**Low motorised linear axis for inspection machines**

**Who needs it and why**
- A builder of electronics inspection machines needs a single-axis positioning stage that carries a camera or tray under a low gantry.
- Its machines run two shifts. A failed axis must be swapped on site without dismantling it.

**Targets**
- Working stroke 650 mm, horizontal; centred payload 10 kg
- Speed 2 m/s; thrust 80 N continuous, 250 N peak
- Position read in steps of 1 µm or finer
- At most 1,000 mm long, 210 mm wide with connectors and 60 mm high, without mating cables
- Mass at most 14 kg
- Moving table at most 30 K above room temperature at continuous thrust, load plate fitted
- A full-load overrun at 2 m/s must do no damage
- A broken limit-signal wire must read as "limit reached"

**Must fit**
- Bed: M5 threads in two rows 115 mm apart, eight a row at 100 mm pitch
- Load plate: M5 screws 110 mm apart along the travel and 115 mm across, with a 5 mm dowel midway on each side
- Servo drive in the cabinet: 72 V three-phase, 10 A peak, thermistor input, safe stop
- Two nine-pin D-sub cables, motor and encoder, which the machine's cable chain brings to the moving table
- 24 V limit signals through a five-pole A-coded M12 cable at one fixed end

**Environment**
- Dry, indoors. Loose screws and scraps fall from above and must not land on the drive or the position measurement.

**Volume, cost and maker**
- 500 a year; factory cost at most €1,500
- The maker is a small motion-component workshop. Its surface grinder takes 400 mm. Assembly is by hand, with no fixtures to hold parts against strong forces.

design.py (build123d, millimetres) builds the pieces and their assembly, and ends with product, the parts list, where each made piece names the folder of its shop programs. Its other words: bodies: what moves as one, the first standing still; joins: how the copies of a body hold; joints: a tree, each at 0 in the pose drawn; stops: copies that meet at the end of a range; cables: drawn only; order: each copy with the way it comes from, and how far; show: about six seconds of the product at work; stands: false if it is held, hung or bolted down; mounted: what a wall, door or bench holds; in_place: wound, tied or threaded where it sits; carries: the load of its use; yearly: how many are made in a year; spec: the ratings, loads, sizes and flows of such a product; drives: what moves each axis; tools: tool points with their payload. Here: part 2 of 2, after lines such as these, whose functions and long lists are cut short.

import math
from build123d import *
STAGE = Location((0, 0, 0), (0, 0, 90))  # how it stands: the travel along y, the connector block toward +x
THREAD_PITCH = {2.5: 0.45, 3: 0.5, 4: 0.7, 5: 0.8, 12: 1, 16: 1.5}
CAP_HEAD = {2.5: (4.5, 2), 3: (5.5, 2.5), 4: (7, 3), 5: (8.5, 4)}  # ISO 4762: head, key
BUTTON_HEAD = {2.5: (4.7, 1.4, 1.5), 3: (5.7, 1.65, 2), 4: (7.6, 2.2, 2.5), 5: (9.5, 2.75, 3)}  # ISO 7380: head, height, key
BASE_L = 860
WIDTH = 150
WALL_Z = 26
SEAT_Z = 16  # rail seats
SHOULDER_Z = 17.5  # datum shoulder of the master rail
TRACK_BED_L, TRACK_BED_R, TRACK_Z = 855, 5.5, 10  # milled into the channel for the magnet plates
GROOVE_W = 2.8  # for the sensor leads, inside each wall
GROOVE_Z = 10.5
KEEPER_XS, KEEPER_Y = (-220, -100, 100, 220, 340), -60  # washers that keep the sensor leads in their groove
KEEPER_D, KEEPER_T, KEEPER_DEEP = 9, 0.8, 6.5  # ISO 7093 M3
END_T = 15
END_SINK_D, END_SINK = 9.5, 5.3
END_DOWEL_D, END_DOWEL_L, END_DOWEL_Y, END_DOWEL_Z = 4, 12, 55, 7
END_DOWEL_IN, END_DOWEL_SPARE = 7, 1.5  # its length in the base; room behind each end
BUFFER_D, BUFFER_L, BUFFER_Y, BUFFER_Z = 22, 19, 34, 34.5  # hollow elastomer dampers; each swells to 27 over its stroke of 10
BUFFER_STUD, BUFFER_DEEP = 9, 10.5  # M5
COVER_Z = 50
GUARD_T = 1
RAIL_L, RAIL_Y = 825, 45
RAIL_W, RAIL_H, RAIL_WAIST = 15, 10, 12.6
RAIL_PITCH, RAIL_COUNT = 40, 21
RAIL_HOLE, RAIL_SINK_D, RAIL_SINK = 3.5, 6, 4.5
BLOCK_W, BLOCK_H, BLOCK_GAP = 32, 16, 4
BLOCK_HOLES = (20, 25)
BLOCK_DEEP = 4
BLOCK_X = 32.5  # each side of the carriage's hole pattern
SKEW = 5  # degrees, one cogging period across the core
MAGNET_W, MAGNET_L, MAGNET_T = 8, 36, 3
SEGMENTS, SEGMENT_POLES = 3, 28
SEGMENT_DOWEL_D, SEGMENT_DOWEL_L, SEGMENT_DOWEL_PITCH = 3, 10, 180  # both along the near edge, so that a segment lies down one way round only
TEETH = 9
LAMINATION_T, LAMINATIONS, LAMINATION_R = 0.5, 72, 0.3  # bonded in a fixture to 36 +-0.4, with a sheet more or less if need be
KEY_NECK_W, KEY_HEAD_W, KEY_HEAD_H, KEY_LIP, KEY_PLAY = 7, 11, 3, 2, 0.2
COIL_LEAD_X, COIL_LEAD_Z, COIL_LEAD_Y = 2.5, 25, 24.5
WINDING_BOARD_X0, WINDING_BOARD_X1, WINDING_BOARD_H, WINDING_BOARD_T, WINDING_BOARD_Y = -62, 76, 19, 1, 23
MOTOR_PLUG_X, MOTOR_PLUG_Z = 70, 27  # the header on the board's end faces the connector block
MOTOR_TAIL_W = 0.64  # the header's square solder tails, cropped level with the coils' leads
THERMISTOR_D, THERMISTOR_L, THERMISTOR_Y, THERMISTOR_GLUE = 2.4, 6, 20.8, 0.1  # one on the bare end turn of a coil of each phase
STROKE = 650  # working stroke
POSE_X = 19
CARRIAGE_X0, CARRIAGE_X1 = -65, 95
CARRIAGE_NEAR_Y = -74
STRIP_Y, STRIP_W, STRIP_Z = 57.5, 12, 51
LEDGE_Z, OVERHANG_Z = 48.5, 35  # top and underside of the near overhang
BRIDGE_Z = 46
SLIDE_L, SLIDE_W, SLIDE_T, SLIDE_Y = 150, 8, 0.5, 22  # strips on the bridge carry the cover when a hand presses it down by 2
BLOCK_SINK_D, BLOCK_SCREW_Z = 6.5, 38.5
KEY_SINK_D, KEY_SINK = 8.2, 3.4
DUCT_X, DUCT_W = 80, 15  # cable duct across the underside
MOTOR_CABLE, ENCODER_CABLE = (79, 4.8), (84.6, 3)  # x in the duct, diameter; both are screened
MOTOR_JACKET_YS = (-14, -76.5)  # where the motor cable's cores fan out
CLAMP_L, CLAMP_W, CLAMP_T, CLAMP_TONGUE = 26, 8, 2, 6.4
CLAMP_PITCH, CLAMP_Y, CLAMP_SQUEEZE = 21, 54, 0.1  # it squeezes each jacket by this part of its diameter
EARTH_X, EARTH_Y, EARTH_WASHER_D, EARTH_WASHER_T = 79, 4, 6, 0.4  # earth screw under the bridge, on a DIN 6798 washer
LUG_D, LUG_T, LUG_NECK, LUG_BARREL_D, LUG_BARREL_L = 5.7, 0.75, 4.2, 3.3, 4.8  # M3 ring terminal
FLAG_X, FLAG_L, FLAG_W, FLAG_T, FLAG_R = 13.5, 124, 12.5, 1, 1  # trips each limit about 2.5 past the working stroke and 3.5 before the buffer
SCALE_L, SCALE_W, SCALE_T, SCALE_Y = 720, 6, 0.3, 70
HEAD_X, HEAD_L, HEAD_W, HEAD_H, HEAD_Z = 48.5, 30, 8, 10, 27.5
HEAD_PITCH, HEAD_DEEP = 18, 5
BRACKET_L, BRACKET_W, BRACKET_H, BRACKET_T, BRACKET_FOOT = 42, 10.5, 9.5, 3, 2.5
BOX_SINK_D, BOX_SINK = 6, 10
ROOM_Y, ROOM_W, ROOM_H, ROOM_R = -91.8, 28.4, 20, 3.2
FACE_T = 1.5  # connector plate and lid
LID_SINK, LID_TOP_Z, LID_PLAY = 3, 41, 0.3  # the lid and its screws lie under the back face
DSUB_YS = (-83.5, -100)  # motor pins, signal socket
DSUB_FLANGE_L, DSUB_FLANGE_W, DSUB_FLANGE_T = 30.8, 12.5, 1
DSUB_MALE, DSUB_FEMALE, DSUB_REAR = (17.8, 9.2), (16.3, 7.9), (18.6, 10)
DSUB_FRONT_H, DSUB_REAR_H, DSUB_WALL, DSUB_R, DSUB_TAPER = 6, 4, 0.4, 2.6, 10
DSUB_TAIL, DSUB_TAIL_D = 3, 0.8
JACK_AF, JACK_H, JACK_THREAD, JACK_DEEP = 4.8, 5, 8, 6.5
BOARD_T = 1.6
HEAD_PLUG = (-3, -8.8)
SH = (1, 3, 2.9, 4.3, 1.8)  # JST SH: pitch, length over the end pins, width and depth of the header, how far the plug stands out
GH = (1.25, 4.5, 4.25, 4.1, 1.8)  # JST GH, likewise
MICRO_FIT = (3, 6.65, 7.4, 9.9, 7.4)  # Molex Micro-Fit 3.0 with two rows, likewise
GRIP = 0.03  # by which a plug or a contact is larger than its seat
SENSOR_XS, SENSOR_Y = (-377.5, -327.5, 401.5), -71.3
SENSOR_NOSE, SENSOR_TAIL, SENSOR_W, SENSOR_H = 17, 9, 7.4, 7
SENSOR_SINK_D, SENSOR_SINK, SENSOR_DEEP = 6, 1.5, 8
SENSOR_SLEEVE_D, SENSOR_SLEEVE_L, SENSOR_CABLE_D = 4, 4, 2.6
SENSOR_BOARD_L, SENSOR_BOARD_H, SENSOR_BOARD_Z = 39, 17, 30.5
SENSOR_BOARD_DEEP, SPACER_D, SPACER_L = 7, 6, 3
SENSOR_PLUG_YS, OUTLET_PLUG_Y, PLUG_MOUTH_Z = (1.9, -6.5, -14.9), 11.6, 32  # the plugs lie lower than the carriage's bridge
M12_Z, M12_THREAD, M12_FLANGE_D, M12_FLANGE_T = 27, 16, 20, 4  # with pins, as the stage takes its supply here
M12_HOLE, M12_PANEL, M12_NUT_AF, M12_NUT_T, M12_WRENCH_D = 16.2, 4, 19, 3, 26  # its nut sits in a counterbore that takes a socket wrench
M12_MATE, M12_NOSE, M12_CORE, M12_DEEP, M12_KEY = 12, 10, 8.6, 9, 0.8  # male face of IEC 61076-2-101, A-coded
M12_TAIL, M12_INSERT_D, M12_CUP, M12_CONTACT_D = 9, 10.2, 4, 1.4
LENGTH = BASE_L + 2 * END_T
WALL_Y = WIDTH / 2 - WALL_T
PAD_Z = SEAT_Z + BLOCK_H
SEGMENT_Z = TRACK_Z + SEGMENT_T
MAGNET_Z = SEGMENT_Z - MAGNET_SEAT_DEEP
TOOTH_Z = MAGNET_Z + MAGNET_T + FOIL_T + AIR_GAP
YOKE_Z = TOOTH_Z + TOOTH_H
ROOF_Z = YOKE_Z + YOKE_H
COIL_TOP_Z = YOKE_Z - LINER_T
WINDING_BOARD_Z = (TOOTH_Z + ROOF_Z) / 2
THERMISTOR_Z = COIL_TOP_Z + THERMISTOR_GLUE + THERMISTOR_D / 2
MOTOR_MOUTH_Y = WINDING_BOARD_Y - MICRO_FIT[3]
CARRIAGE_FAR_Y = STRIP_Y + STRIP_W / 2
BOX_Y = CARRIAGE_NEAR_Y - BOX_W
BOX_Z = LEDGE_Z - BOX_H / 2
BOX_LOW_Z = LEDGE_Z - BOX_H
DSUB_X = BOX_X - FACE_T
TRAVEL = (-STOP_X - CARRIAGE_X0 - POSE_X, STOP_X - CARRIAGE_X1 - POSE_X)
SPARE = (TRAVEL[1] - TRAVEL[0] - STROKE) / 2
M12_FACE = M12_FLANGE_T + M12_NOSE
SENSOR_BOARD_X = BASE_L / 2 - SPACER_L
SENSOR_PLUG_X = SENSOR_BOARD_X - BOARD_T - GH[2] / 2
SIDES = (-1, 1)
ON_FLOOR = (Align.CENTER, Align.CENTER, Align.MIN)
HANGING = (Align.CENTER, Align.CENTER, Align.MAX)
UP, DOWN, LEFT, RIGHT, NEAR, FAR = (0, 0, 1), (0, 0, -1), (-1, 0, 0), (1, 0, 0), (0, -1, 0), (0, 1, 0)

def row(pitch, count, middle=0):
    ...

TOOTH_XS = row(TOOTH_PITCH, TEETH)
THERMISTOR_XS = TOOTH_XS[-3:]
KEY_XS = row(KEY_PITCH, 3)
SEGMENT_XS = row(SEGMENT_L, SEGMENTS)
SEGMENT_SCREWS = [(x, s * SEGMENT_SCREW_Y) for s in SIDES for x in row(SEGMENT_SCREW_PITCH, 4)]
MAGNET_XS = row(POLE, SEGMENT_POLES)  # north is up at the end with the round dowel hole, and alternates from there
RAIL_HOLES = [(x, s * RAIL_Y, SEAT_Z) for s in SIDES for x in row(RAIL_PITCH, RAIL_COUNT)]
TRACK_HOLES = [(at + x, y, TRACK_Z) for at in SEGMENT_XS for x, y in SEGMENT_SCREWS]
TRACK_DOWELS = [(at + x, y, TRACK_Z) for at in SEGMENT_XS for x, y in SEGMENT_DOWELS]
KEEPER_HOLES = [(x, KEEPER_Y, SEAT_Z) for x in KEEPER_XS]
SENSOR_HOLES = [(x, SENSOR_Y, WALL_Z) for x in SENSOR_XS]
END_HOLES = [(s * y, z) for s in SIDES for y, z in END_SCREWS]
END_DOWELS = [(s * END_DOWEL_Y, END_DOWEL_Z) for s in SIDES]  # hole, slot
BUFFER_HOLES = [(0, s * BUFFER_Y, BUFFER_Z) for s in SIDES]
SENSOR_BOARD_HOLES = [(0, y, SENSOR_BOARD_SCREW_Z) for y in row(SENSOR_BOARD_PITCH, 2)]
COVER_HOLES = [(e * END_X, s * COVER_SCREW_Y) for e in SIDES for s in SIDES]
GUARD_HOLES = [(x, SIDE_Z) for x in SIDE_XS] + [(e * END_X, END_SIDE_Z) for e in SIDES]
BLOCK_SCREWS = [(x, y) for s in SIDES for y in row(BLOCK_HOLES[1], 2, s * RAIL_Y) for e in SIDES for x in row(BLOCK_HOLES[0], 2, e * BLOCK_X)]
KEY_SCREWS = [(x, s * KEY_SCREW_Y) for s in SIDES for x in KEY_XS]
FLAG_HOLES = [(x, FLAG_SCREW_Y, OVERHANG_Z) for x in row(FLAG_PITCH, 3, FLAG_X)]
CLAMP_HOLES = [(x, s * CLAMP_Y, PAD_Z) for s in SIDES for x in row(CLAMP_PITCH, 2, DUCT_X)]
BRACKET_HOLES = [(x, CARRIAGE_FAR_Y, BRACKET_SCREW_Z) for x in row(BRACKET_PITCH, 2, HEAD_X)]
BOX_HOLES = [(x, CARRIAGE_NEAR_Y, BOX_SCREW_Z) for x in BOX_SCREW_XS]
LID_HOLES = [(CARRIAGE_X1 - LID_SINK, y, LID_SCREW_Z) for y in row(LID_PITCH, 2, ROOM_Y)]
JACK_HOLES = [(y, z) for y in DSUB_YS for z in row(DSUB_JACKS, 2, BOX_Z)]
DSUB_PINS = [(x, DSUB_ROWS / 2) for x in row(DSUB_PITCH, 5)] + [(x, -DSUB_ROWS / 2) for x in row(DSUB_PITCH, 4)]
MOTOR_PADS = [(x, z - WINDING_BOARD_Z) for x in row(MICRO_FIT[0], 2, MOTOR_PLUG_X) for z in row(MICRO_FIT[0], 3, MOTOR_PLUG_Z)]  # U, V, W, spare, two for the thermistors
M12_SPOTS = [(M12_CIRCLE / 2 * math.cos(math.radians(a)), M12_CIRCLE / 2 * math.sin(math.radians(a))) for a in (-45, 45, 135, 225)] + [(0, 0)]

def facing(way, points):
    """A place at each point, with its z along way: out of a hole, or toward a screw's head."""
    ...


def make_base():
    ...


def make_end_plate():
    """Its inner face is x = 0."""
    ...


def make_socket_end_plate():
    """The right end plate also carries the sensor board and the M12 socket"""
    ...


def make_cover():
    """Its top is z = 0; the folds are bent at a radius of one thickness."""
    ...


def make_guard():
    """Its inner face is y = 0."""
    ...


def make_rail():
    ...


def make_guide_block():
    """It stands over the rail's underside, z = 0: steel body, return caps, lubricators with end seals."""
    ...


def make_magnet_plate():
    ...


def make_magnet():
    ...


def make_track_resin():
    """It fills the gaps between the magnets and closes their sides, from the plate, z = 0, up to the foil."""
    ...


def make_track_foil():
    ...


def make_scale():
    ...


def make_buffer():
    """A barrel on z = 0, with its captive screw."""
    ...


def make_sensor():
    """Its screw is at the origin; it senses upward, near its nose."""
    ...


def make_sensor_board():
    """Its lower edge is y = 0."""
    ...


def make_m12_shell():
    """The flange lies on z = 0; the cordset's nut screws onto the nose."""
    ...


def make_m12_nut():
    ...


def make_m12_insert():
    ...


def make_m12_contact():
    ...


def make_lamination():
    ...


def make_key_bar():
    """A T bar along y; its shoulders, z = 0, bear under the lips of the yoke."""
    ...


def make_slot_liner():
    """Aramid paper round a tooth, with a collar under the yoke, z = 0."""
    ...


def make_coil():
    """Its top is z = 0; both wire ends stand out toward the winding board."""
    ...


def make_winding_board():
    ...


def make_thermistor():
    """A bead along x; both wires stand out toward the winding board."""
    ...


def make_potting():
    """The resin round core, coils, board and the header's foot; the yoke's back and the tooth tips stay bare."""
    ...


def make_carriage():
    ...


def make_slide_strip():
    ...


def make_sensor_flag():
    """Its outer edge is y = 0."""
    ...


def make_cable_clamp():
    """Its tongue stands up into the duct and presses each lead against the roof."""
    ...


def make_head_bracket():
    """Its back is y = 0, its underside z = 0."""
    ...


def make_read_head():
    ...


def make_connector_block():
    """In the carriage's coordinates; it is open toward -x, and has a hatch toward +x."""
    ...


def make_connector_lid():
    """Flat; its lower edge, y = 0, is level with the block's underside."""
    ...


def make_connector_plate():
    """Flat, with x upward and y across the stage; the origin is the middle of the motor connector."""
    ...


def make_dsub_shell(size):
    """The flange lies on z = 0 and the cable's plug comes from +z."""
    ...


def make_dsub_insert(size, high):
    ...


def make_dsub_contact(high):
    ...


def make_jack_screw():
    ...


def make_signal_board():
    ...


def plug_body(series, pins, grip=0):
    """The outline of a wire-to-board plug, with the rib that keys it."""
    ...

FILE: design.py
def make_header(series, pins):
    """Its mouth is z = 0; pins are those of one row."""
    pitch, ends, width, deep, _ = series
    with BuildPart() as header:
        Box((pins - 1) * pitch + ends, width, deep, align=HANGING)
        extrude(plug_body(series, pins), amount=deep - 1, dir=DOWN, mode=Mode.SUBTRACT)
    return header.part


def make_motor_header():
    """With its tails as cropped, so that they end inside the potting."""
    pitch, _, _, deep, _ = MICRO_FIT
    with BuildPart() as header:
        add(make_header(MICRO_FIT, 3))
        with Locations((0, 0, -deep)):
            with GridLocations(pitch, pitch, 3, 2):
                Box(MOTOR_TAIL_W, MOTOR_TAIL_W, COIL_LEAD_Y - WINDING_BOARD_Y, align=HANGING)
    return header.part


def make_plug(series, pins):
    with BuildPart() as plug:
        extrude(plug_body(series, pins, GRIP), amount=series[3] - 1, dir=DOWN)
        extrude(plug_body(series, pins, GRIP), amount=series[4], dir=UP)
    return plug.part


def make_cap_screw(d, length):
    head, key = CAP_HEAD[d]
    with BuildPart() as screw:
        Cylinder(head / 2, d, align=ON_FLOOR)
        Cylinder(d / 2, length, align=HANGING)
        rims = screw.edges().filter_by(GeomType.CIRCLE).sort_by(Axis.Z)
        chamfer([rims[0], rims[-1]], d / 10)
        with BuildSketch(Plane.XY.offset(d)):
            RegularPolygon(key / 2, 6, major_radius=False)
        extrude(amount=-0.55 * d, mode=Mode.SUBTRACT)
    return screw.part


def make_button_screw(d, length):
    head, high, key = BUTTON_HEAD[d]
    with BuildPart() as screw:
        with BuildSketch(Plane.XZ):
            with BuildLine():
                Polyline((0.7 * key, high), (0, high), (0, -length), (0.4 * d, -length), (d / 2, d / 10 - length), (d / 2, 0), (head / 2, 0), (head / 2, 0.15 * high))
                RadiusArc((head / 2, 0.15 * high), (0.7 * key, high), -0.6 * head)
            make_face()
        revolve(axis=Axis.Z)
        with BuildSketch(Plane.XY.offset(high)):
            RegularPolygon(key / 2, 6, major_radius=False)
        extrude(amount=-0.6 * high, mode=Mode.SUBTRACT)
    return screw.part


def make_dowel(d, length):
    with BuildPart() as pin:
        Cylinder(d / 2, length, align=ON_FLOOR)
        chamfer(pin.edges().filter_by(GeomType.CIRCLE), d / 10)
    return pin.part


def make_ring_terminal():
    """The ring lies on z = 0 and the wire leaves along +x."""
    with BuildPart() as lug:
        with BuildSketch():
            Circle(LUG_D / 2)
            Rectangle(LUG_NECK + LUG_T, 0.85 * LUG_BARREL_D, align=(Align.MIN, Align.CENTER))
            Circle(3.2 / 2, mode=Mode.SUBTRACT)
        extrude(amount=LUG_T)
        with BuildSketch(Plane.YZ.offset(LUG_NECK)):
            with Locations((0, LUG_BARREL_D / 2 + 0.05)):
                Circle(LUG_BARREL_D / 2)
                Circle(LUG_BARREL_D / 2 - LUG_T, mode=Mode.SUBTRACT)
        extrude(amount=LUG_BARREL_L)
    return lug.part


def make_ring(outside, length):
    """An M3 washer or spacer."""
    with BuildPart() as ring:
        Cylinder(outside / 2, length, align=ON_FLOOR)
        Hole(3.2 / 2)
    return ring.part


if __name__ == "__main__":
    end_plate, rail, guide_block, buffer, sensor = make_end_plate(), make_rail(), make_guide_block(), make_buffer(), make_sensor()
    magnet_plate, magnet, track_resin, track_foil = make_magnet_plate(), make_magnet(), make_track_resin(), make_track_foil()
    lamination, key_bar, slot_liner, coil, thermistor = make_lamination(), make_key_bar(), make_slot_liner(), make_coil(), make_thermistor()
    cable_clamp, slide_strip, jack_screw, m12_contact = make_cable_clamp(), make_slide_strip(), make_jack_screw(), make_m12_contact()
    sensor_header, sensor_plug = make_header(GH, 3), make_plug(GH, 3)
    dsub_pin, dsub_contact = make_dsub_contact(DSUB_FRONT_H + DSUB_FLANGE_T - 0.3), make_dsub_contact(DSUB_FLANGE_T)
    track_dowel, end_dowel = make_dowel(SEGMENT_DOWEL_D, SEGMENT_DOWEL_L), make_dowel(END_DOWEL_D, END_DOWEL_L)
    keeper, spacer = make_ring(KEEPER_D, KEEPER_T), make_ring(SPACER_D, SPACER_L)
    cap = {size: make_cap_screw(*size) for size in ((2.5, 6), (3, 6), (3, 8), (3, 10), (3, 12), (3, 30), (5, 20))}
    button = {size: make_button_screw(*size) for size in ((2.5, 6), (2.5, 8), (3, 6), (3, 10), (3, 12), (4, 8), (4, 10), (5, 10))}

    right_end, left_end = STAGE * Location((BASE_L / 2, 0, 0)), STAGE * Location((-BASE_L / 2, 0, 0), (0, 0, 180))
    ends = (left_end, right_end)
    on_carriage = STAGE * Location((POSE_X, 0, 0))
    m12 = STAGE * Plane((LENGTH / 2, 0, M12_Z), FAR, RIGHT).location
    sensor_sockets = [STAGE * Plane((SENSOR_PLUG_X, y, PLUG_MOUTH_Z), FAR, DOWN).location for y in (*SENSOR_PLUG_YS, OUTLET_PLUG_Y)]
    motor_dsub, signal_dsub = [on_carriage * Plane((DSUB_X, y, BOX_Z), UP, LEFT).location for y in DSUB_YS]
    signal_board = on_carriage * Plane((DSUB_X + DSUB_REAR_H, DSUB_YS[1], BOX_Z), UP, RIGHT).location
    earth = on_carriage * Plane((EARTH_X, EARTH_Y, ROOF_Z), NEAR, DOWN).location
    head_socket = signal_board * Location((*HEAD_PLUG, BOARD_T + SH[3]))
    motor_socket = on_carriage * Plane((MOTOR_PLUG_X, MOTOR_MOUTH_Y, MOTOR_PLUG_Z), DOWN, NEAR).location

    assembly = Compound(children=[
        STAGE * make_base(),  # Base-1
        left_end * end_plate,  # End plate-1
        right_end * make_socket_end_plate(),  # Socket end plate-1
        *[end * at * cap[5, 20] for end in ends for at in facing(RIGHT, [(END_T - END_SINK, y, z) for y, z in END_HOLES])],  # End screw
        *[end * at * end_dowel for end in ends for at in facing(RIGHT, [(-END_DOWEL_IN, y, z) for y, z in END_DOWELS])],  # End dowel
        *[end * at * buffer for end in ends for at in facing(LEFT, BUFFER_HOLES)],  # Buffer
        STAGE * Location((0, 0, COVER_Z)) * make_cover(),  # Cover-1
        *[STAGE * Location((x, y, COVER_Z)) * button[5, 10] for x, y in COVER_HOLES],  # Cover screw
        STAGE * Location((0, WIDTH / 2, 0)) * make_guard(),  # Guard-1
        *[STAGE * at * button[3, 6] for at in facing(FAR, [(x, WIDTH / 2 + GUARD_T, z) for x, z in GUARD_HOLES])],  # Guard screw
        *[STAGE * Location((0, s * RAIL_Y, SEAT_Z)) * rail for s in SIDES],  # Rail
        *[STAGE * Location((x, y, z + RAIL_H - RAIL_SINK)) * cap[3, 12] for x, y, z in RAIL_HOLES],  # Rail screw
        *[STAGE * Location((x, 0, TRACK_Z)) * magnet_plate for x in SEGMENT_XS],  # Magnet plate
        *[STAGE * Location((at + x, 0, MAGNET_Z), (0, 0, SKEW)) * magnet for at in SEGMENT_XS for x in MAGNET_XS],  # Magnet
        *[STAGE * Location((x, 0, SEGMENT_Z)) * track_resin for x in SEGMENT_XS],  # Track resin
        *[STAGE * Location((x, 0, MAGNET_Z + MAGNET_T)) * track_foil for x in SEGMENT_XS],  # Track foil
        *[STAGE * Location((x, y, SEGMENT_Z)) * button[4, 10] for x, y, _ in TRACK_HOLES],  # Track screw
        *[STAGE * Location((x, y, SEGMENT_Z - SEGMENT_DOWEL_L)) * track_dowel for x, y, _ in TRACK_DOWELS],  # Track dowel
        STAGE * Location((POSE_X + HEAD_X + sum(TRAVEL) / 2, SCALE_Y, WALL_Z)) * make_scale(),  # Scale-1
        *[STAGE * Location(at) * sensor for at in SENSOR_HOLES],  # Proximity sensor
        *[STAGE * Location((x, y, z + SENSOR_H - SENSOR_SINK)) * button[3, 12] for x, y, z in SENSOR_HOLES],  # Sensor screw
        *[STAGE * Location(at) * keeper for at in KEEPER_HOLES],  # Keeper washer
        *[STAGE * Location((x, y, z + KEEPER_T)) * button[3, 6] for x, y, z in KEEPER_HOLES],  # Keeper screw
        STAGE * Plane((SENSOR_BOARD_X, 0, SENSOR_BOARD_Z), NEAR, LEFT).location * make_sensor_board(),  # Sensor board-1
        *[right_end * at * spacer for at in facing(LEFT, SENSOR_BOARD_HOLES)],  # Board spacer
        *[STAGE * at * button[3, 10] for at in facing(LEFT, [(SENSOR_BOARD_X - BOARD_T, y, z) for _, y, z in SENSOR_BOARD_HOLES])],  # Board screw
        *[at * sensor_header for at in sensor_sockets[:3]],  # Sensor header
        *[at * sensor_plug for at in sensor_sockets[:3]],  # Sensor plug
        sensor_sockets[3] * make_header(GH, 5),  # Outlet header-1
        sensor_sockets[3] * make_plug(GH, 5),  # Outlet plug-1
        m12 * make_m12_shell(),  # M12 socket shell-1
        m12 * Location((0, 0, -M12_PANEL)) * make_m12_nut(),  # M12 socket nut-1
        m12 * make_m12_insert(),  # M12 socket insert-1
        *[m12 * Location(at) * m12_contact for at in M12_SPOTS],  # M12 socket contact
        on_carriage * make_carriage(),  # Carriage-1
        *[on_carriage * Location(((CARRIAGE_X0 + CARRIAGE_X1) / 2, s * SLIDE_Y, BRIDGE_Z)) * slide_strip for s in SIDES],  # Slide strip
        *[on_carriage * Location((e * BLOCK_X, s * RAIL_Y, SEAT_Z)) * guide_block for s in SIDES for e in SIDES],  # Guide block
        *[on_carriage * Location((x, y, BLOCK_SCREW_Z)) * cap[3, 10] for x, y in BLOCK_SCREWS],  # Block screw
        *[on_carriage * Location((0, y + LAMINATION_T / 2, TOOTH_Z), (90, 0, 0)) * lamination for y in row(LAMINATION_T, LAMINATIONS)],  # Lamination
        *[on_carriage * Location((x, 0, ROOF_Z - KEY_LIP)) * key_bar for x in KEY_XS],  # Key bar
        *[on_carriage * Location((x, 0, YOKE_Z)) * slot_liner for x in TOOTH_XS],  # Slot liner
        *[on_carriage * Location((x, 0, COIL_TOP_Z)) * coil for x in TOOTH_XS],  # Coil
        on_carriage * Location((0, WINDING_BOARD_Y + WINDING_BOARD_T, WINDING_BOARD_Z), (90, 0, 0)) * make_winding_board(),  # Winding board-1
        *[on_carriage * Location((x, THERMISTOR_Y, THERMISTOR_Z)) * thermistor for x in THERMISTOR_XS],  # Thermistor
        motor_socket * make_motor_header(),  # Motor header-1
        motor_socket * make_plug(MICRO_FIT, 3),  # Motor plug-1
        on_carriage * make_potting(),  # Potting-1
        *[on_carriage * Location((x, y, BRIDGE_Z - KEY_SINK)) * button[4, 8] for x, y in KEY_SCREWS],  # Motor screw
        earth * make_ring(EARTH_WASHER_D, EARTH_WASHER_T),  # Earth washer-1
        earth * Location((0, 0, EARTH_WASHER_T)) * make_ring_terminal(),  # Earth terminal-1
        earth * Location((0, 0, EARTH_WASHER_T + LUG_T)) * cap[3, 6],  # Earth screw-1
        on_carriage * Location((FLAG_X, CARRIAGE_NEAR_Y, OVERHANG_Z - FLAG_T)) * make_sensor_flag(),  # Sensor flag-1
        *[on_carriage * at * button[2.5, 6] for at in facing(DOWN, [(x, y, z - FLAG_T) for x, y, z in FLAG_HOLES])],  # Flag screw
        *[on_carriage * Location((DUCT_X, s * CLAMP_Y, PAD_Z)) * cable_clamp for s in SIDES],  # Cable clamp
        *[on_carriage * at * button[2.5, 8] for at in facing(DOWN, [(x, y, z - CLAMP_T) for x, y, z in CLAMP_HOLES])],  # Clamp screw
        on_carriage * Location((HEAD_X, CARRIAGE_FAR_Y, HEAD_Z + HEAD_H)) * make_head_bracket(),  # Head bracket-1
        *[on_carriage * at * cap[3, 8] for at in facing(FAR, [(x, y + BRACKET_T, z) for x, y, z in BRACKET_HOLES])],  # Bracket screw
        on_carriage * Location((HEAD_X, SCALE_Y, HEAD_Z)) * make_read_head(),  # Read head-1
        *[on_carriage * Location((x, SCALE_Y, HEAD_Z + HEAD_H + BRACKET_FOOT)) * cap[2.5, 6] for x in row(HEAD_PITCH, 2, HEAD_X)],  # Head screw
        on_carriage * make_connector_block(),  # Connector block-1
        *[on_carriage * at * cap[3, 30] for at in facing(NEAR, [(x, BOX_Y + BOX_SINK, z) for x, _, z in BOX_HOLES])],  # Connector block screw
        on_carriage * Plane((CARRIAGE_X1 - LID_SINK, ROOM_Y, BOX_LOW_Z), FAR, RIGHT).location * make_connector_lid(),  # Connector lid-1
        *[on_carriage * at * button[2.5, 6] for at in facing(RIGHT, [(x + FACE_T, y, z) for x, y, z in LID_HOLES])],  # Lid screw
        motor_dsub * Location((0, 0, -FACE_T)) * make_connector_plate(),  # Connector plate-1
        motor_dsub * make_dsub_shell(DSUB_MALE),  # Motor connector shell-1
        motor_dsub * make_dsub_insert(DSUB_MALE, DSUB_FLANGE_T),  # Motor connector insert-1
        *[motor_dsub * Location(at) * dsub_pin for at in DSUB_PINS],  # Motor connector pin
        signal_dsub * make_dsub_shell(DSUB_FEMALE),  # Signal connector shell-1
        signal_dsub * make_dsub_insert(DSUB_FEMALE, DSUB_FLANGE_T + DSUB_FRONT_H + 0.2),  # Signal connector insert-1
        *[signal_dsub * Location(at) * dsub_contact for at in DSUB_PINS],  # Signal connector contact
        *[on_carriage * at * jack_screw for at in facing(LEFT, [(DSUB_X - DSUB_FLANGE_T, y, z) for y, z in JACK_HOLES])],  # Jack screw
        signal_board * make_signal_board(),  # Signal board-1
        head_socket * make_header(SH, 8),  # Encoder header-1
        head_socket * make_plug(SH, 8),  # Encoder plug-1
    ])


def copies(name, last, first=1):
    return [f"{name}-{k}" for k in range(first, last + 1)]


def staged(x, y, z):
    """A point or direction of the stage, as it stands."""
    return [-y, x, z]


def thread(male, d, start, end):
    return {"male": male, "d": d, "pitch": THREAD_PITCH[d], "from": list(start), "to": list(end)}


def put(names, way=UP, travel=40):
    return {"put": [names] if isinstance(names, str) else names, "from": staged(*way), "travel": travel}


def lead(d, finish, body, *points):
    """A cable through (point, direction) pairs; on the carriage they are in its coordinates."""
    shift = POSE_X if body == "carriage" else 0
    return {"d": d, "finish": finish, "through": [[body, staged(x + shift, y, z), staged(*way)] for (x, y, z), way in points]}


def sensor_lead(k):
    """Along the wall, down into the groove, behind the rail's end, side by side under the buffer and up into its plug."""
    d, bend = SENSOR_CABLE_D, 9
    x, z = SENSOR_XS[k] + SENSOR_TAIL + SENSOR_SLEEVE_L, WALL_Z + SENSOR_SLEEVE_D / 2 + 1
    groove_y, groove_z = GROOVE_W / 2 - WALL_Y, GROOVE_Z + (k + 0.55) * (d + 0.05)
    cross_x, cross_z = SENSOR_PLUG_X + (0, -1, 1)[k] * (d + 0.4), SHOULDER_Z + 0.55 * d
    plug_y, plug_z = SENSOR_PLUG_YS[k], PLUG_MOUTH_Z - GH[4]
    points = [((x, SENSOR_Y, z), RIGHT)]
    if k < 2:
        turn = x + (1, 12)[k]
        points += [((turn, SENSOR_Y, z), RIGHT), ((turn + 19, groove_y, z - 1), RIGHT), ((turn + 55, groove_y, groove_z), RIGHT),
                   ((cross_x - 35 - 25 * k, groove_y, groove_z), RIGHT), ((cross_x - bend, groove_y, cross_z + k * (d + 0.1)), RIGHT), ((cross_x, groove_y + bend, cross_z), FAR)]
    else:
        points += [((cross_x, SENSOR_Y + cross_x - x, z), FAR), ((cross_x, -RAIL_Y + bend / 2, cross_z), FAR)]
    points += [((cross_x, plug_y - (plug_z - cross_z), cross_z), FAR), ((SENSOR_PLUG_X, plug_y, plug_z), UP)]
    return lead(d, "black rubber", "frame", *points)


def in_duct(cable, y):
    x, d = cable
    return (x, y, ROOF_Z - d / 2), NEAR


def motor_core(k, inner_end):
    """The two bare stretches of a core of the motor cable: to its place in the plug or the earth terminal, and to its cup in the D-sub."""
    colour, d, (dx, dz), pin = MOTOR_CORES[k]
    (x, _, z), _ = in_duct(MOTOR_CABLE, 0)
    inner, outer = [(x + dx, y, z + dz) for y in MOTOR_JACKET_YS]
    cup = (DSUB_X + DSUB_REAR_H + DSUB_TAIL, DSUB_YS[0] + DSUB_PINS[pin - 1][1], BOX_Z + DSUB_PINS[pin - 1][0])
    return [lead(d, f"{colour} plastic", "carriage", (inner, FAR), (inner_end, FAR)), lead(d, f"{colour} plastic", "carriage", (outer, NEAR), (cup, LEFT))]


def motor_plug(pin):
    x, z = MOTOR_PADS[pin - 1]
    return x, MOTOR_MOUTH_Y - MICRO_FIT[4], WINDING_BOARD_Z + z


def pin_link(a, b):
    """The bare end of a motor core, carried on from its solder cup to the neighbouring one."""
    way = [(q - p) / math.dist(a, b) for p, q in zip(a, b)]
    ends = [(DSUB_X + DSUB_REAR_H + DSUB_TAIL - 1, DSUB_YS[0] + y + s * way[1] * DSUB_TAIL_D / 2, BOX_Z + z + s * way[0] * DSUB_TAIL_D / 2) for (z, y), s in ((a, 1), (b, -1))]
    return lead(DSUB_TAIL_D, "tin", "carriage", *[(end, (0, way[1], way[0])) for end in ends])


def signal_plug(at):
    return (DSUB_X + DSUB_REAR_H + BOARD_T + SH[3] + SH[4], DSUB_YS[1] - at[1], BOX_Z + at[0]), LEFT


ALUMINIUM = "anodised aluminium"
GUIDE = "profile rail and carriage miniature 15, two carriages with lubricators and end seals, 825 long, 4.61 kN"
M12 = "M12 panel connector with pins (male), A-coded, 5 poles, front mount with nut M16 x 1.5, 60 V, 4 A"
MOTOR_DSUB = "D-sub connector DE-9, pins, solder cups, 7.5 A a contact"
SIGNAL_DSUB = "D-sub connector DE-9, socket, straight board tails"
BLACK = {"finish": "black plastic", "material": "PA6"}
WHITE = {"finish": "white plastic", "material": "PA6"}
GOLD = {"finish": "gold", "material": "brass, gold plated"}
# U, V, W, earth and the thermistors' pair: colour, diameter, place in the cable, pin of the D-sub
MOTOR_CORES = [("red", 1.3, (0.7, -0.7), 6), ("white", 1.3, (-0.7, -0.7), 7), ("black", 1.3, (-0.7, 0.7), 8), ("green", 1.3, (0.7, 0.7), 9),
               ("yellow", 0.6, (1.45, 0), 4), ("blue", 0.6, (0, 1.45), 5)]
EARTH_END = (EARTH_X, EARTH_Y - LUG_NECK - LUG_BARREL_L, ROOF_Z - EARTH_WASHER_T - LUG_BARREL_D / 2)
LAMINATION_COPIES = copies("Lamination", LAMINATIONS)
COIL_UNIT = [*LAMINATION_COPIES, *copies("Key bar", 3), *copies("Slot liner", TEETH), *copies("Coil", TEETH), "Winding board-1", *copies("Thermistor", 3), "Motor header-1", "Potting-1"]
MOTOR_CONNECTOR = ["Motor connector shell-1", "Motor connector insert-1", *copies("Motor connector pin", 9)]
SIGNAL_CONNECTOR = ["Signal connector shell-1", "Signal connector insert-1", *copies("Signal connector contact", 9)]
M12_SOCKET = ["M12 socket shell-1", "M12 socket insert-1", *copies("M12 socket contact", 5)]
SEGMENT_MAGNETS = [copies("Magnet", (k + 1) * SEGMENT_POLES, k * SEGMENT_POLES + 1) for k in range(SEGMENTS)]
SEGMENT_FIXINGS = [copies("Track screw", (k + 1) * len(SEGMENT_SCREWS), k * len(SEGMENT_SCREWS) + 1) for k in range(SEGMENTS)]
SLIDER = ["Carriage-1", *copies("Slide strip", 2), *copies("Guide block", 4), *copies("Block screw", 16), *COIL_UNIT, *copies("Motor screw", 6), "Motor plug-1",
          "Sensor flag-1", *copies("Flag screw", 3), "Earth washer-1", "Earth terminal-1", "Earth screw-1", "Connector lid-1", *copies("Lid screw", 2),
          *copies("Cable clamp", 2), *copies("Clamp screw", 4), "Head bracket-1", *copies("Bracket screw", 2), "Read head-1", *copies("Head screw", 2),
          "Connector block-1", *copies("Connector block screw", 2), "Connector plate-1", *MOTOR_CONNECTOR, *SIGNAL_CONNECTOR, *copies("Jack screw", 4),
          "Signal board-1", "Encoder header-1", "Encoder plug-1"]
ROLLED_AWAY = {"aside": {name: staged(SEGMENT_XS[0] - POSE_X, 0, 0) for name in SLIDER}}

product = {
    "name": f"Linear motor stage, {STROKE} mm stroke",
    "yearly": 500,
    "pieces": {
        "Base": {"folder": "base", "material": "aluminium 6063-T6", "finish": ALUMINIUM, "inside": "black paint"},
        "End plate": {"folder": "end_plate", "material": "aluminium 6061-T6", "finish": ALUMINIUM},
        "Socket end plate": {"folder": "socket_end_plate", "material": "aluminium 6061-T6", "finish": ALUMINIUM},
        "Cover": {"folder": "cover", "material": "stainless steel 304", "finish": "stainless steel"},
        "Guard": {"folder": "guard", "material": "aluminium 5052-H32", "finish": ALUMINIUM, "inside": "black paint"},
        "Carriage": {"folder": "carriage", "material": "aluminium 6061-T6", "finish": ALUMINIUM},
        "Connector block": {"folder": "connector_block", "material": "aluminium 6061-T6", "finish": ALUMINIUM},
        "Connector plate": {"folder": "connector_plate", "material": "aluminium 5052-H32", "finish": ALUMINIUM},
        "Connector lid": {"folder": "connector_lid", "material": "aluminium 5052-H32", "finish": ALUMINIUM},
        "Head bracket": {"folder": "head_bracket", "material": "aluminium 6061-T6", "finish": ALUMINIUM},
        "Sensor flag": {"folder": "sensor_flag", "material": "steel DC01", "finish": "blackened steel"},
        "Cable clamp": {"folder": "cable_clamp", "material": "PA12", "finish": "black plastic"},
        "Magnet plate": {"folder": "magnet_plate", "material": "mild steel S235", "finish": "nickel"},
        "Track foil": {"folder": "track_foil", "material": "stainless steel 316", "finish": "stainless steel"},
        "Lamination": {"folder": "lamination", "material": "electrical steel M400-50A", "finish": "steel"},
        "Key bar": {"folder": "key_bar", "material": "mild steel S235", "finish": "blackened steel"},
        "Winding board": {"folder": "winding_board", "material": "FR4", "finish": "green plastic"},
        "Signal board": {"folder": "signal_board", "material": "FR4", "finish": "green plastic"},
        "Sensor board": {"folder": "sensor_board", "material": "FR4", "finish": "green plastic"},
        "Rail": {"bought": GUIDE, "material": "bearing steel", "finish": "blackened steel", "inside": "ground steel", "grams": 875},
        "Guide block": {"bought": GUIDE, "material": "bearing steel", "finish": "blackened steel", "grams": 64,
                        "threads": [thread(False, 3, (x, y, BLOCK_H), (x, y, BLOCK_H - BLOCK_DEEP)) for x in row(BLOCK_HOLES[0], 2) for y in row(BLOCK_HOLES[1], 2)]},
        "Magnet": {"bought": "block magnet NdFeB N42SH 36 x 8 x 3, magnetised through its thickness", "material": "NdFeB", "finish": "nickel", "grams": 6.5},
        # The maker winds the coils on a former, folds the liners and pours the resin: only wire, paper and resin are bought
        "Coil": {"bought": "linear motor winding, self-bonding enamelled copper wire 0.67 mm class H, 75 turns, 0.36 ohm", "material": "copper", "finish": "copper", "grams": 23},
        "Slot liner": {"bought": "aramid insulating paper 0.25 mm", "material": "paper", "finish": "white plastic", "grams": 0.3},
        "Potting": {"bought": "epoxy potting resin, thermally conductive", "material": "epoxy resin", "finish": "black plastic", "grams": 50},
        "Track resin": {"bought": "epoxy casting resin", "material": "epoxy resin", "finish": "black plastic", "grams": 10},
        "Thermistor": {"bought": "PTC thermistor for windings DIN 44081, 100 ohm cold, switching at 110 C, with leads", "grams": 0.1, **BLACK},
        "Slide strip": {"bought": "UHMW-PE slide tape 150 x 8 x 0.5, self-adhesive", "material": "UHMW-PE", "finish": "white plastic", "grams": 0.6},
        "Scale": {"bought": "optical encoder tape scale 6 x 720, 20 um pitch, reference mark, self-adhesive", "material": "stainless steel", "finish": "gold", "grams": 8},
        "Read head": {"bought": "optical linear encoder read head 5 V 0.1 A, RS-422, 0.5 um", "material": "aluminium", "finish": "dark grey paint", "grams": 8,
                      "threads": [thread(False, 2.5, (x, 0, HEAD_H), (x, 0, HEAD_H - HEAD_DEEP)) for x in row(HEAD_PITCH, 2)]},
        "Proximity sensor": {"bought": "inductive proximity sensor 24 V 15 mA, PNP, normally closed, top sensing, 2.5 mm range", "grams": 4, **BLACK},
        "Buffer": {"bought": "profile damper 22 x 19, co-polyester elastomer, stroke 10, 21 J in an emergency stop, with captive screw M5 x 9", "material": "TPE", "finish": "black rubber", "grams": 8,
                   "threads": [thread(True, 5, (0, 0, 0), (0, 0, -BUFFER_STUD))]},
        "M12 socket shell": {"bought": M12, "material": "brass, nickel plated", "finish": "nickel", "grams": 18,
                             "threads": [thread(True, M12_THREAD, (0, 0, 0), (0, 0, -M12_TAIL)), thread(True, M12_MATE, (0, 0, M12_FLANGE_T), (0, 0, M12_FACE))]},

        "M12 socket nut": {"bought": M12, "material": "brass, nickel plated", "finish": "nickel", "grams": 2.8, "threads": [thread(False, M12_THREAD, (0, 0, 0), (0, 0, -M12_NUT_T))]},
        "M12 socket insert": {"bought": M12, "grams": 2, **BLACK},
        "M12 socket contact": {"bought": M12, "grams": 0.22, **GOLD},
        "Motor connector shell": {"bought": MOTOR_DSUB, "material": "steel", "finish": "nickel", "grams": 4},
        "Motor connector insert": {"bought": MOTOR_DSUB, "grams": 1, **BLACK},
        "Motor connector pin": {"bought": MOTOR_DSUB, "grams": 0.09, **GOLD},
        "Signal connector shell": {"bought": SIGNAL_DSUB, "material": "steel", "finish": "nickel", "grams": 4},
        "Signal connector insert": {"bought": SIGNAL_DSUB, "grams": 1.5, **BLACK},
        "Signal connector contact": {"bought": SIGNAL_DSUB, "grams": 0.05, **GOLD},
        "Jack screw": {"bought": "D-sub jack screw M3 x 8, 4-40 UNC inside", "material": "brass, nickel plated", "finish": "nickel", "grams": 1,
                       "threads": [thread(True, 3, (0, 0, 0), (0, 0, -JACK_THREAD))]},
        "Sensor header": {"bought": "JST GH header, 3 pins, side entry", "grams": 0.2, **WHITE},
        "Sensor plug": {"bought": "JST GH plug, 3 pins", "grams": 0.1, **WHITE},
        "Outlet header": {"bought": "JST GH header, 5 pins, side entry", "grams": 0.3, **WHITE},
        "Outlet plug": {"bought": "JST GH plug, 5 pins", "grams": 0.1, **WHITE},
        "Encoder header": {"bought": "JST SH header, 8 pins, top entry", "grams": 0.2, **WHITE},
        "Encoder plug": {"bought": "JST SH plug, 8 pins", "grams": 0.1, **WHITE},
        "Motor header": {"bought": "Molex Micro-Fit 3.0 header, 2 x 3 pins, top entry, 600 V, 10.5 A", "grams": 1.2, **BLACK},
        "Motor plug": {"bought": "Molex Micro-Fit 3.0 plug, 2 x 3 pins, 600 V, 10.5 A", "grams": 1.2, **BLACK},
        "Keeper washer": {"bought": "large or penny washer ISO7093 M3, 9 x 0.8, zinc steel", "material": "steel", "finish": "zinc steel", "grams": 0.35},
        "Earth washer": {"bought": "serrated lock washer DIN 6798 A 3.2, 6 x 0.4", "material": "steel", "finish": "zinc steel", "grams": 0.06},
        "Earth terminal": {"bought": "crimp ring terminal M3, bare, 0.5-1.5 mm2", "material": "copper, tinned", "finish": "tin", "grams": 0.42},
        "Board spacer": {"bought": "round spacer M3 x 3, bore 3.2, outside 6, nylon", "grams": 0.1, **WHITE},
        "End dowel": {"bought": "ISO2338 4x12"},
        "Track dowel": {"bought": "ISO2338 3x10"},
        "End screw": {"bought": "ISO4762 M5x20", "finish": "zinc steel"},
        "Cover screw": {"bought": "ISO7380 M5x10", "finish": "stainless steel"},
        "Guard screw": {"bought": "ISO7380 M3x6", "finish": "stainless steel"},
        "Rail screw": {"bought": "ISO4762 M3x12"},
        "Track screw": {"bought": "ISO7380 M4x10", "finish": "stainless steel"},
        "Sensor screw": {"bought": "ISO7380 M3x12", "finish": "stainless steel"},
        "Keeper screw": {"bought": "ISO7380 M3x6"},
        "Board screw": {"bought": "ISO7380 M3x10"},
        "Block screw": {"bought": "ISO4762 M3x10"},
        "Motor screw": {"bought": "ISO7380 M4x8"},
        "Earth screw": {"bought": "ISO4762 M3x6", "finish": "zinc steel"},
        "Flag screw": {"bought": "ISO7380 M2.5x6"},
        "Clamp screw": {"bought": "ISO7380 M2.5x8"},
        "Bracket screw": {"bought": "ISO4762 M3x8"},
        "Head screw": {"bought": "ISO4762 M2.5x6"},
        "Lid screw": {"bought": "ISO7380 M2.5x6", "finish": "stainless steel"},
        "Connector block screw": {"bought": "ISO4762 M3x30"},
    },
    "bodies": {"frame": ["Base-1"], "carriage": SLIDER},
    "joins": [
        *[[pin, "Base-1", "press"] for pin in copies("End dowel", 4) + copies("Track dowel", 2 * SEGMENTS)],
        *[[magnet, f"{on}-{k + 1}", "glue"] for k in range(SEGMENTS) for magnet in SEGMENT_MAGNETS[k] for on in ("Magnet plate", "Track foil")],
        *[[f"Track resin-{k + 1}", f"{on}-{k + 1}", "glue"] for k in range(SEGMENTS) for on in ("Magnet plate", "Track foil")],
        ["Scale-1", "Base-1", "glue"],
        *[[strip, "Carriage-1", "glue"] for strip in copies("Slide strip", 2)],
        ["M12 socket insert-1", "M12 socket shell-1", "press"],
        *[[contact, unit[1], "press"] for unit in (M12_SOCKET, MOTOR_CONNECTOR, SIGNAL_CONNECTOR) for contact in unit[2:]],
        *[[a, b, "glue"] for a, b in zip(LAMINATION_COPIES, LAMINATION_COPIES[1:])],
        *[[part, "Winding board-1", "solder"] for part in copies("Coil", TEETH) + copies("Thermistor", 3)],
        *[[part, "Potting-1", "glue"] for part in ("Lamination-1", LAMINATION_COPIES[-1], "Winding board-1", *copies("Thermistor", 3), *copies("Coil", TEETH), *copies("Slot liner", TEETH))],
        *[[contact, "Signal board-1", "solder"] for contact in copies("Signal connector contact", 9)],
        *[[f"{name} header-{k}", board, "solder"] for name, count, board in (("Sensor", 3, "Sensor board-1"), ("Outlet", 1, "Sensor board-1"), ("Encoder", 1, "Signal board-1"), ("Motor", 1, "Winding board-1"))
          for k in range(1, count + 1)],
        *[[f"{name} plug-{k}", f"{name} header-{k}", "press"] for name, count in (("Sensor", 3), ("Outlet", 1), ("Encoder", 1), ("Motor", 1)) for k in range(1, count + 1)],
    ],
    "joints": [{"name": "Travel", "type": "slide", "on": "frame", "moves": "carriage", "at": staged(POSE_X, 0, PAD_Z), "axis": staged(*RIGHT), "range": list(TRAVEL)}],
    # The drive keeps the carriage inside the working stroke, and the limits end homing and jogging; an overrun at speed is for the buffers.
    "stops": [{"joint": "travel", "at": TRAVEL[0], "between": ["Carriage-1", "Buffer-1"]},
              {"joint": "travel", "at": TRAVEL[1], "between": ["Carriage-1", "Buffer-3"]}],
    # Direct drive: 225 turns a phase over 0.85 T give 25 N an ampere, so 80 N at 3.2 A and 250 N at 10 A; the back EMF is 41 V at 2 m/s.
    # A 72 V drive gives the peak force up to 1 m/s, and 130 N at 2 m/s. North and south alternate along the track.
    # 80 N makes 33 W in the cold winding and 42 W at 90 C. It is rated with the load plate bolted on as a heat sink, and warms the carriage by about 22 K;
    # the drive limits the mean square current, and the thermistors stop it if any phase reaches 110 C.
    "drives": [{"joint": "travel", "by": ["Magnet-45", "Coil-5"], "rated": 80, "peak": 250, "speed": 2000, "brake": False}],
    # A load plate that overhangs the carriage's ends by more than 11 stands on 2 mm spacers, to pass over the heads of the cover screws.
    "tools": [{"on": "Carriage-1", "at": staged(POSE_X, 0, STRIP_Z), "payload_kg": 10}],
    # Supply rails; all come from the servo drive in the machine's cabinet, whose stop button brakes the motor and then cuts it by safe torque off:
    #   motor, 72 V three-phase, 3.2 A continuous, 10 A peak: D-sub pins 1 and 6, 2 and 7, 3 and 8 - motor cable - Micro-Fit plug - winding board - nine coils in star;
    #     the cable is thin-walled ETFE, 4 x 0.5 + 2 x 0.08 mm2 under one braid, 4.8 across
    #   earth: D-sub pin 9 and shell - the motor cable's green core and braid - ring terminal - carriage - core and connector block, by seats masked in anodising;
    #     the base is earthed by its bed bolts
    #   winding thermistors: three in series - winding board - Micro-Fit plug - motor cable - D-sub pins 4 and 5 - the drive's PTC input; the pair touches no other circuit
    #   encoder, 5 V, 0.1 A: D-sub socket - signal board - encoder cable - read head; A, B and reference return as RS-422 pairs;
    #     the drive finds the phase at power-up by a search of under 1 mm, takes its stored angle at the reference mark, and commutates from the encoder
    #   sensors, 24 V, 0.05 A: M12 pins 1 (+) and 3 - sensor board (fuse, diode, pull-downs) - three sensor leads; left limit, right limit and home return on pins 2, 4 and 5;
    #     each gives 24 V while it is clear, so a blown fuse, a broken lead or a pulled plug reads as a limit
    # There is no brake and no fan. The user's cable chain brings both D-sub cables to the carriage, so no lead of the stage crosses the joint.
    "cables": [
        lead(MOTOR_CABLE[1], "black rubber", "carriage", *[in_duct(MOTOR_CABLE, y) for y in MOTOR_JACKET_YS]),
        *[core for k, end in enumerate([*map(motor_plug, (1, 2, 3)), EARTH_END, *map(motor_plug, (5, 6))]) for core in motor_core(k, end)],
        *[pin_link(a, b) for a, b in zip(DSUB_PINS[5:8], DSUB_PINS)],
        lead(ENCODER_CABLE[1], "black rubber", "carriage", ((HEAD_X + HEAD_L / 2, SCALE_Y, HEAD_Z + HEAD_H / 2), RIGHT), ((DUCT_X - DUCT_W / 2, SCALE_Y, HEAD_Z + HEAD_H / 2 + 1), (1, 0, 0.25)),
             in_duct(ENCODER_CABLE, CLAMP_Y + CLAMP_W / 2), in_duct(ENCODER_CABLE, CARRIAGE_NEAR_Y - 4), signal_plug(HEAD_PLUG)),
        *[sensor_lead(k) for k in range(3)],
        *[lead(0.8, f"{colour} plastic", "frame", ((LENGTH / 2 - M12_TAIL - M12_CUP, y, M12_Z + z), LEFT), ((SENSOR_PLUG_X, OUTLET_PLUG_Y + place * GH[0], PLUG_MOUTH_Z - GH[4]), UP))
          for colour, (y, z), place in zip(("brown", "white", "blue", "black", "grey"), M12_SPOTS, (2, 1, -1, -2, 0))],
    ],
    # Every screw on the carriage, and those of the buffers, go in with medium threadlocker.
    # The motor header's tails and pegs are cropped level with the coils' leads before soldering, so that the resin covers every live end beside the carriage's rib.
    # The motor cable is soldered, sleeved and crimped on the bench; its plug and ring terminal pass the cut-out of the connector plate.
    # The slider goes onto the bare base, free of magnetic pull. The outer track segments follow, then it is rolled onto the first, and the middle one goes in.
    "order": [
        {"put": ["Base-1"]},
        put(copies("Track dowel", 2 * SEGMENTS)),
        put(copies("Rail", 2)),
        put(copies("Rail screw", 2 * RAIL_COUNT)),
        put("Scale-1"),
        put(copies("Proximity sensor", 3)),
        put(copies("Sensor screw", 3)),
        put(copies("Keeper washer", len(KEEPER_XS))),
        put(copies("Keeper screw", len(KEEPER_XS))),
        put(["Guide block-2", "Guide block-4"], LEFT, 530),
        put(["Guide block-1", "Guide block-3"], LEFT, 470),
        {"group": "winding board", "steps": [{"put": ["Winding board-1"]}, put(["Motor header-1", *copies("Thermistor", 3)], NEAR, 20)]},
        {"group": "coil unit", "steps": [
            {"put": ["Lamination-1"]},
            *[put(name, FAR, 10) for name in LAMINATION_COPIES[1:]],
            put(copies("Key bar", 3), FAR, 45),
            *[step for liner, coil in zip(copies("Slot liner", TEETH), copies("Coil", TEETH)) for step in (put(liner, DOWN, 20), put(coil, DOWN, 20))],
            put("@winding board", FAR, 20),
            {"put": ["Potting-1"], "in_place": "poured"}]},
        {"group": "encoder", "steps": [{"put": ["Head bracket-1"]}, put("Read head-1", DOWN), put(copies("Head screw", 2))]},
        {"group": "connectors", "steps": [
            {"put": ["Connector plate-1"]},
            put(MOTOR_CONNECTOR, LEFT, 20),
            put(SIGNAL_CONNECTOR, LEFT, 20),
            put("Signal board-1", RIGHT, 20),
            put("Encoder header-1", RIGHT, 20)]},
        {"group": "connector block", "steps": [{"put": ["Connector block-1"]}, put("@connectors", LEFT, 30), put(copies("Jack screw", 4), LEFT, 20)]},
        {"group": "slider", "steps": [
            {"put": ["Carriage-1"]},
            put(copies("Slide strip", 2)),
            put("@coil unit", DOWN),
            put(copies("Motor screw", 6)),
            put("@encoder", FAR),
            put(copies("Bracket screw", 2), FAR),
            put("@connector block", NEAR),
            put(copies("Connector block screw", 2), NEAR, 50),
            put("Encoder plug-1", RIGHT, 36),
            put("Connector lid-1", RIGHT, 20),
            put(copies("Lid screw", 2), RIGHT, 20),
            *[put(f"Earth {part}-1", DOWN) for part in ("washer", "terminal", "screw")],
            {"put": ["Motor plug-1"], "path": [staged(0, -12, 0), staged(0, 0, -30)]},
            put(copies("Cable clamp", 2), DOWN),
            put(copies("Clamp screw", 4), DOWN),
            put("Sensor flag-1", DOWN),
            put(copies("Flag screw", 3), DOWN)]},
        put("@slider", UP, 60),
        put(copies("Block screw", 16)),
        *[step for k, slider in ((0, {}), (2, {}), (1, ROLLED_AWAY)) for step in (
            {"group": f"track segment {k + 1}", "steps": [
                {"put": [f"Magnet plate-{k + 1}"]},
                put(SEGMENT_MAGNETS[k]),
                {"put": [f"Track resin-{k + 1}"], "in_place": "poured"},
                put(f"Track foil-{k + 1}")]},
            put(f"@track segment {k + 1}") | slider,
            put(SEGMENT_FIXINGS[k]) | slider)],
        put(copies("End dowel", 2), LEFT),
        put(copies("End dowel", 4, 3), RIGHT),
        {"group": "left end", "steps": [{"put": ["End plate-1"]}, put(copies("Buffer", 2), RIGHT)]},
        put("@left end", LEFT),
        put(copies("End screw", 6), LEFT),
        {"group": "sensor board", "steps": [{"put": ["Sensor board-1"]}, put([*copies("Sensor header", 3), "Outlet header-1"], LEFT, 20)]},
        {"group": "right end", "steps": [
            {"put": ["Socket end plate-1"]},
            put(M12_SOCKET, RIGHT),
            put("M12 socket nut-1", LEFT),
            put(copies("Board spacer", 2), LEFT),
            put("@sensor board", LEFT),
            put(copies("Board screw", 2), LEFT),
            put("Outlet plug-1", DOWN, 6),
            put(copies("Buffer", 4, 3), LEFT)]},
        put("@right end", RIGHT),
        put(copies("End screw", 12, 7), RIGHT),
        {"put": copies("Sensor plug", 3), "path": [staged(0, 0, -4), staged(-15, 0, 0), staged(0, 0, 40)]},
        put("Guard-1", FAR),
        put(copies("Guard screw", len(GUARD_HOLES)), FAR),
        put("Cover-1"),
        put(copies("Cover screw", 4)),
    ],
    "show": [
        {"move": {"travel": TRAVEL[0] + SPARE}, "seconds": 1.3},
        {"move": {"travel": TRAVEL[1] - SPARE}, "seconds": 1.2},
        *[{"move": {"travel": x}, "seconds": 0.55} for x in (170, 50, -70, -190, -310)],
        {"move": {"travel": 0}, "seconds": 0.9},
    ],
    "carries": [{"on": ["Carriage-1"], "newtons": 100}],
    "stands": False,
    "mounted": ["Base-1"],
    "spec": {"grams": 11000, "volts": 72, "mates": [["M12 socket shell-1", "M12x1"]],
             "loads": [{"on": "End plate-1", "newtons": 4600, "way": staged(*LEFT), "at": staged(-BASE_L / 2, 0, BUFFER_Z)}]},
}
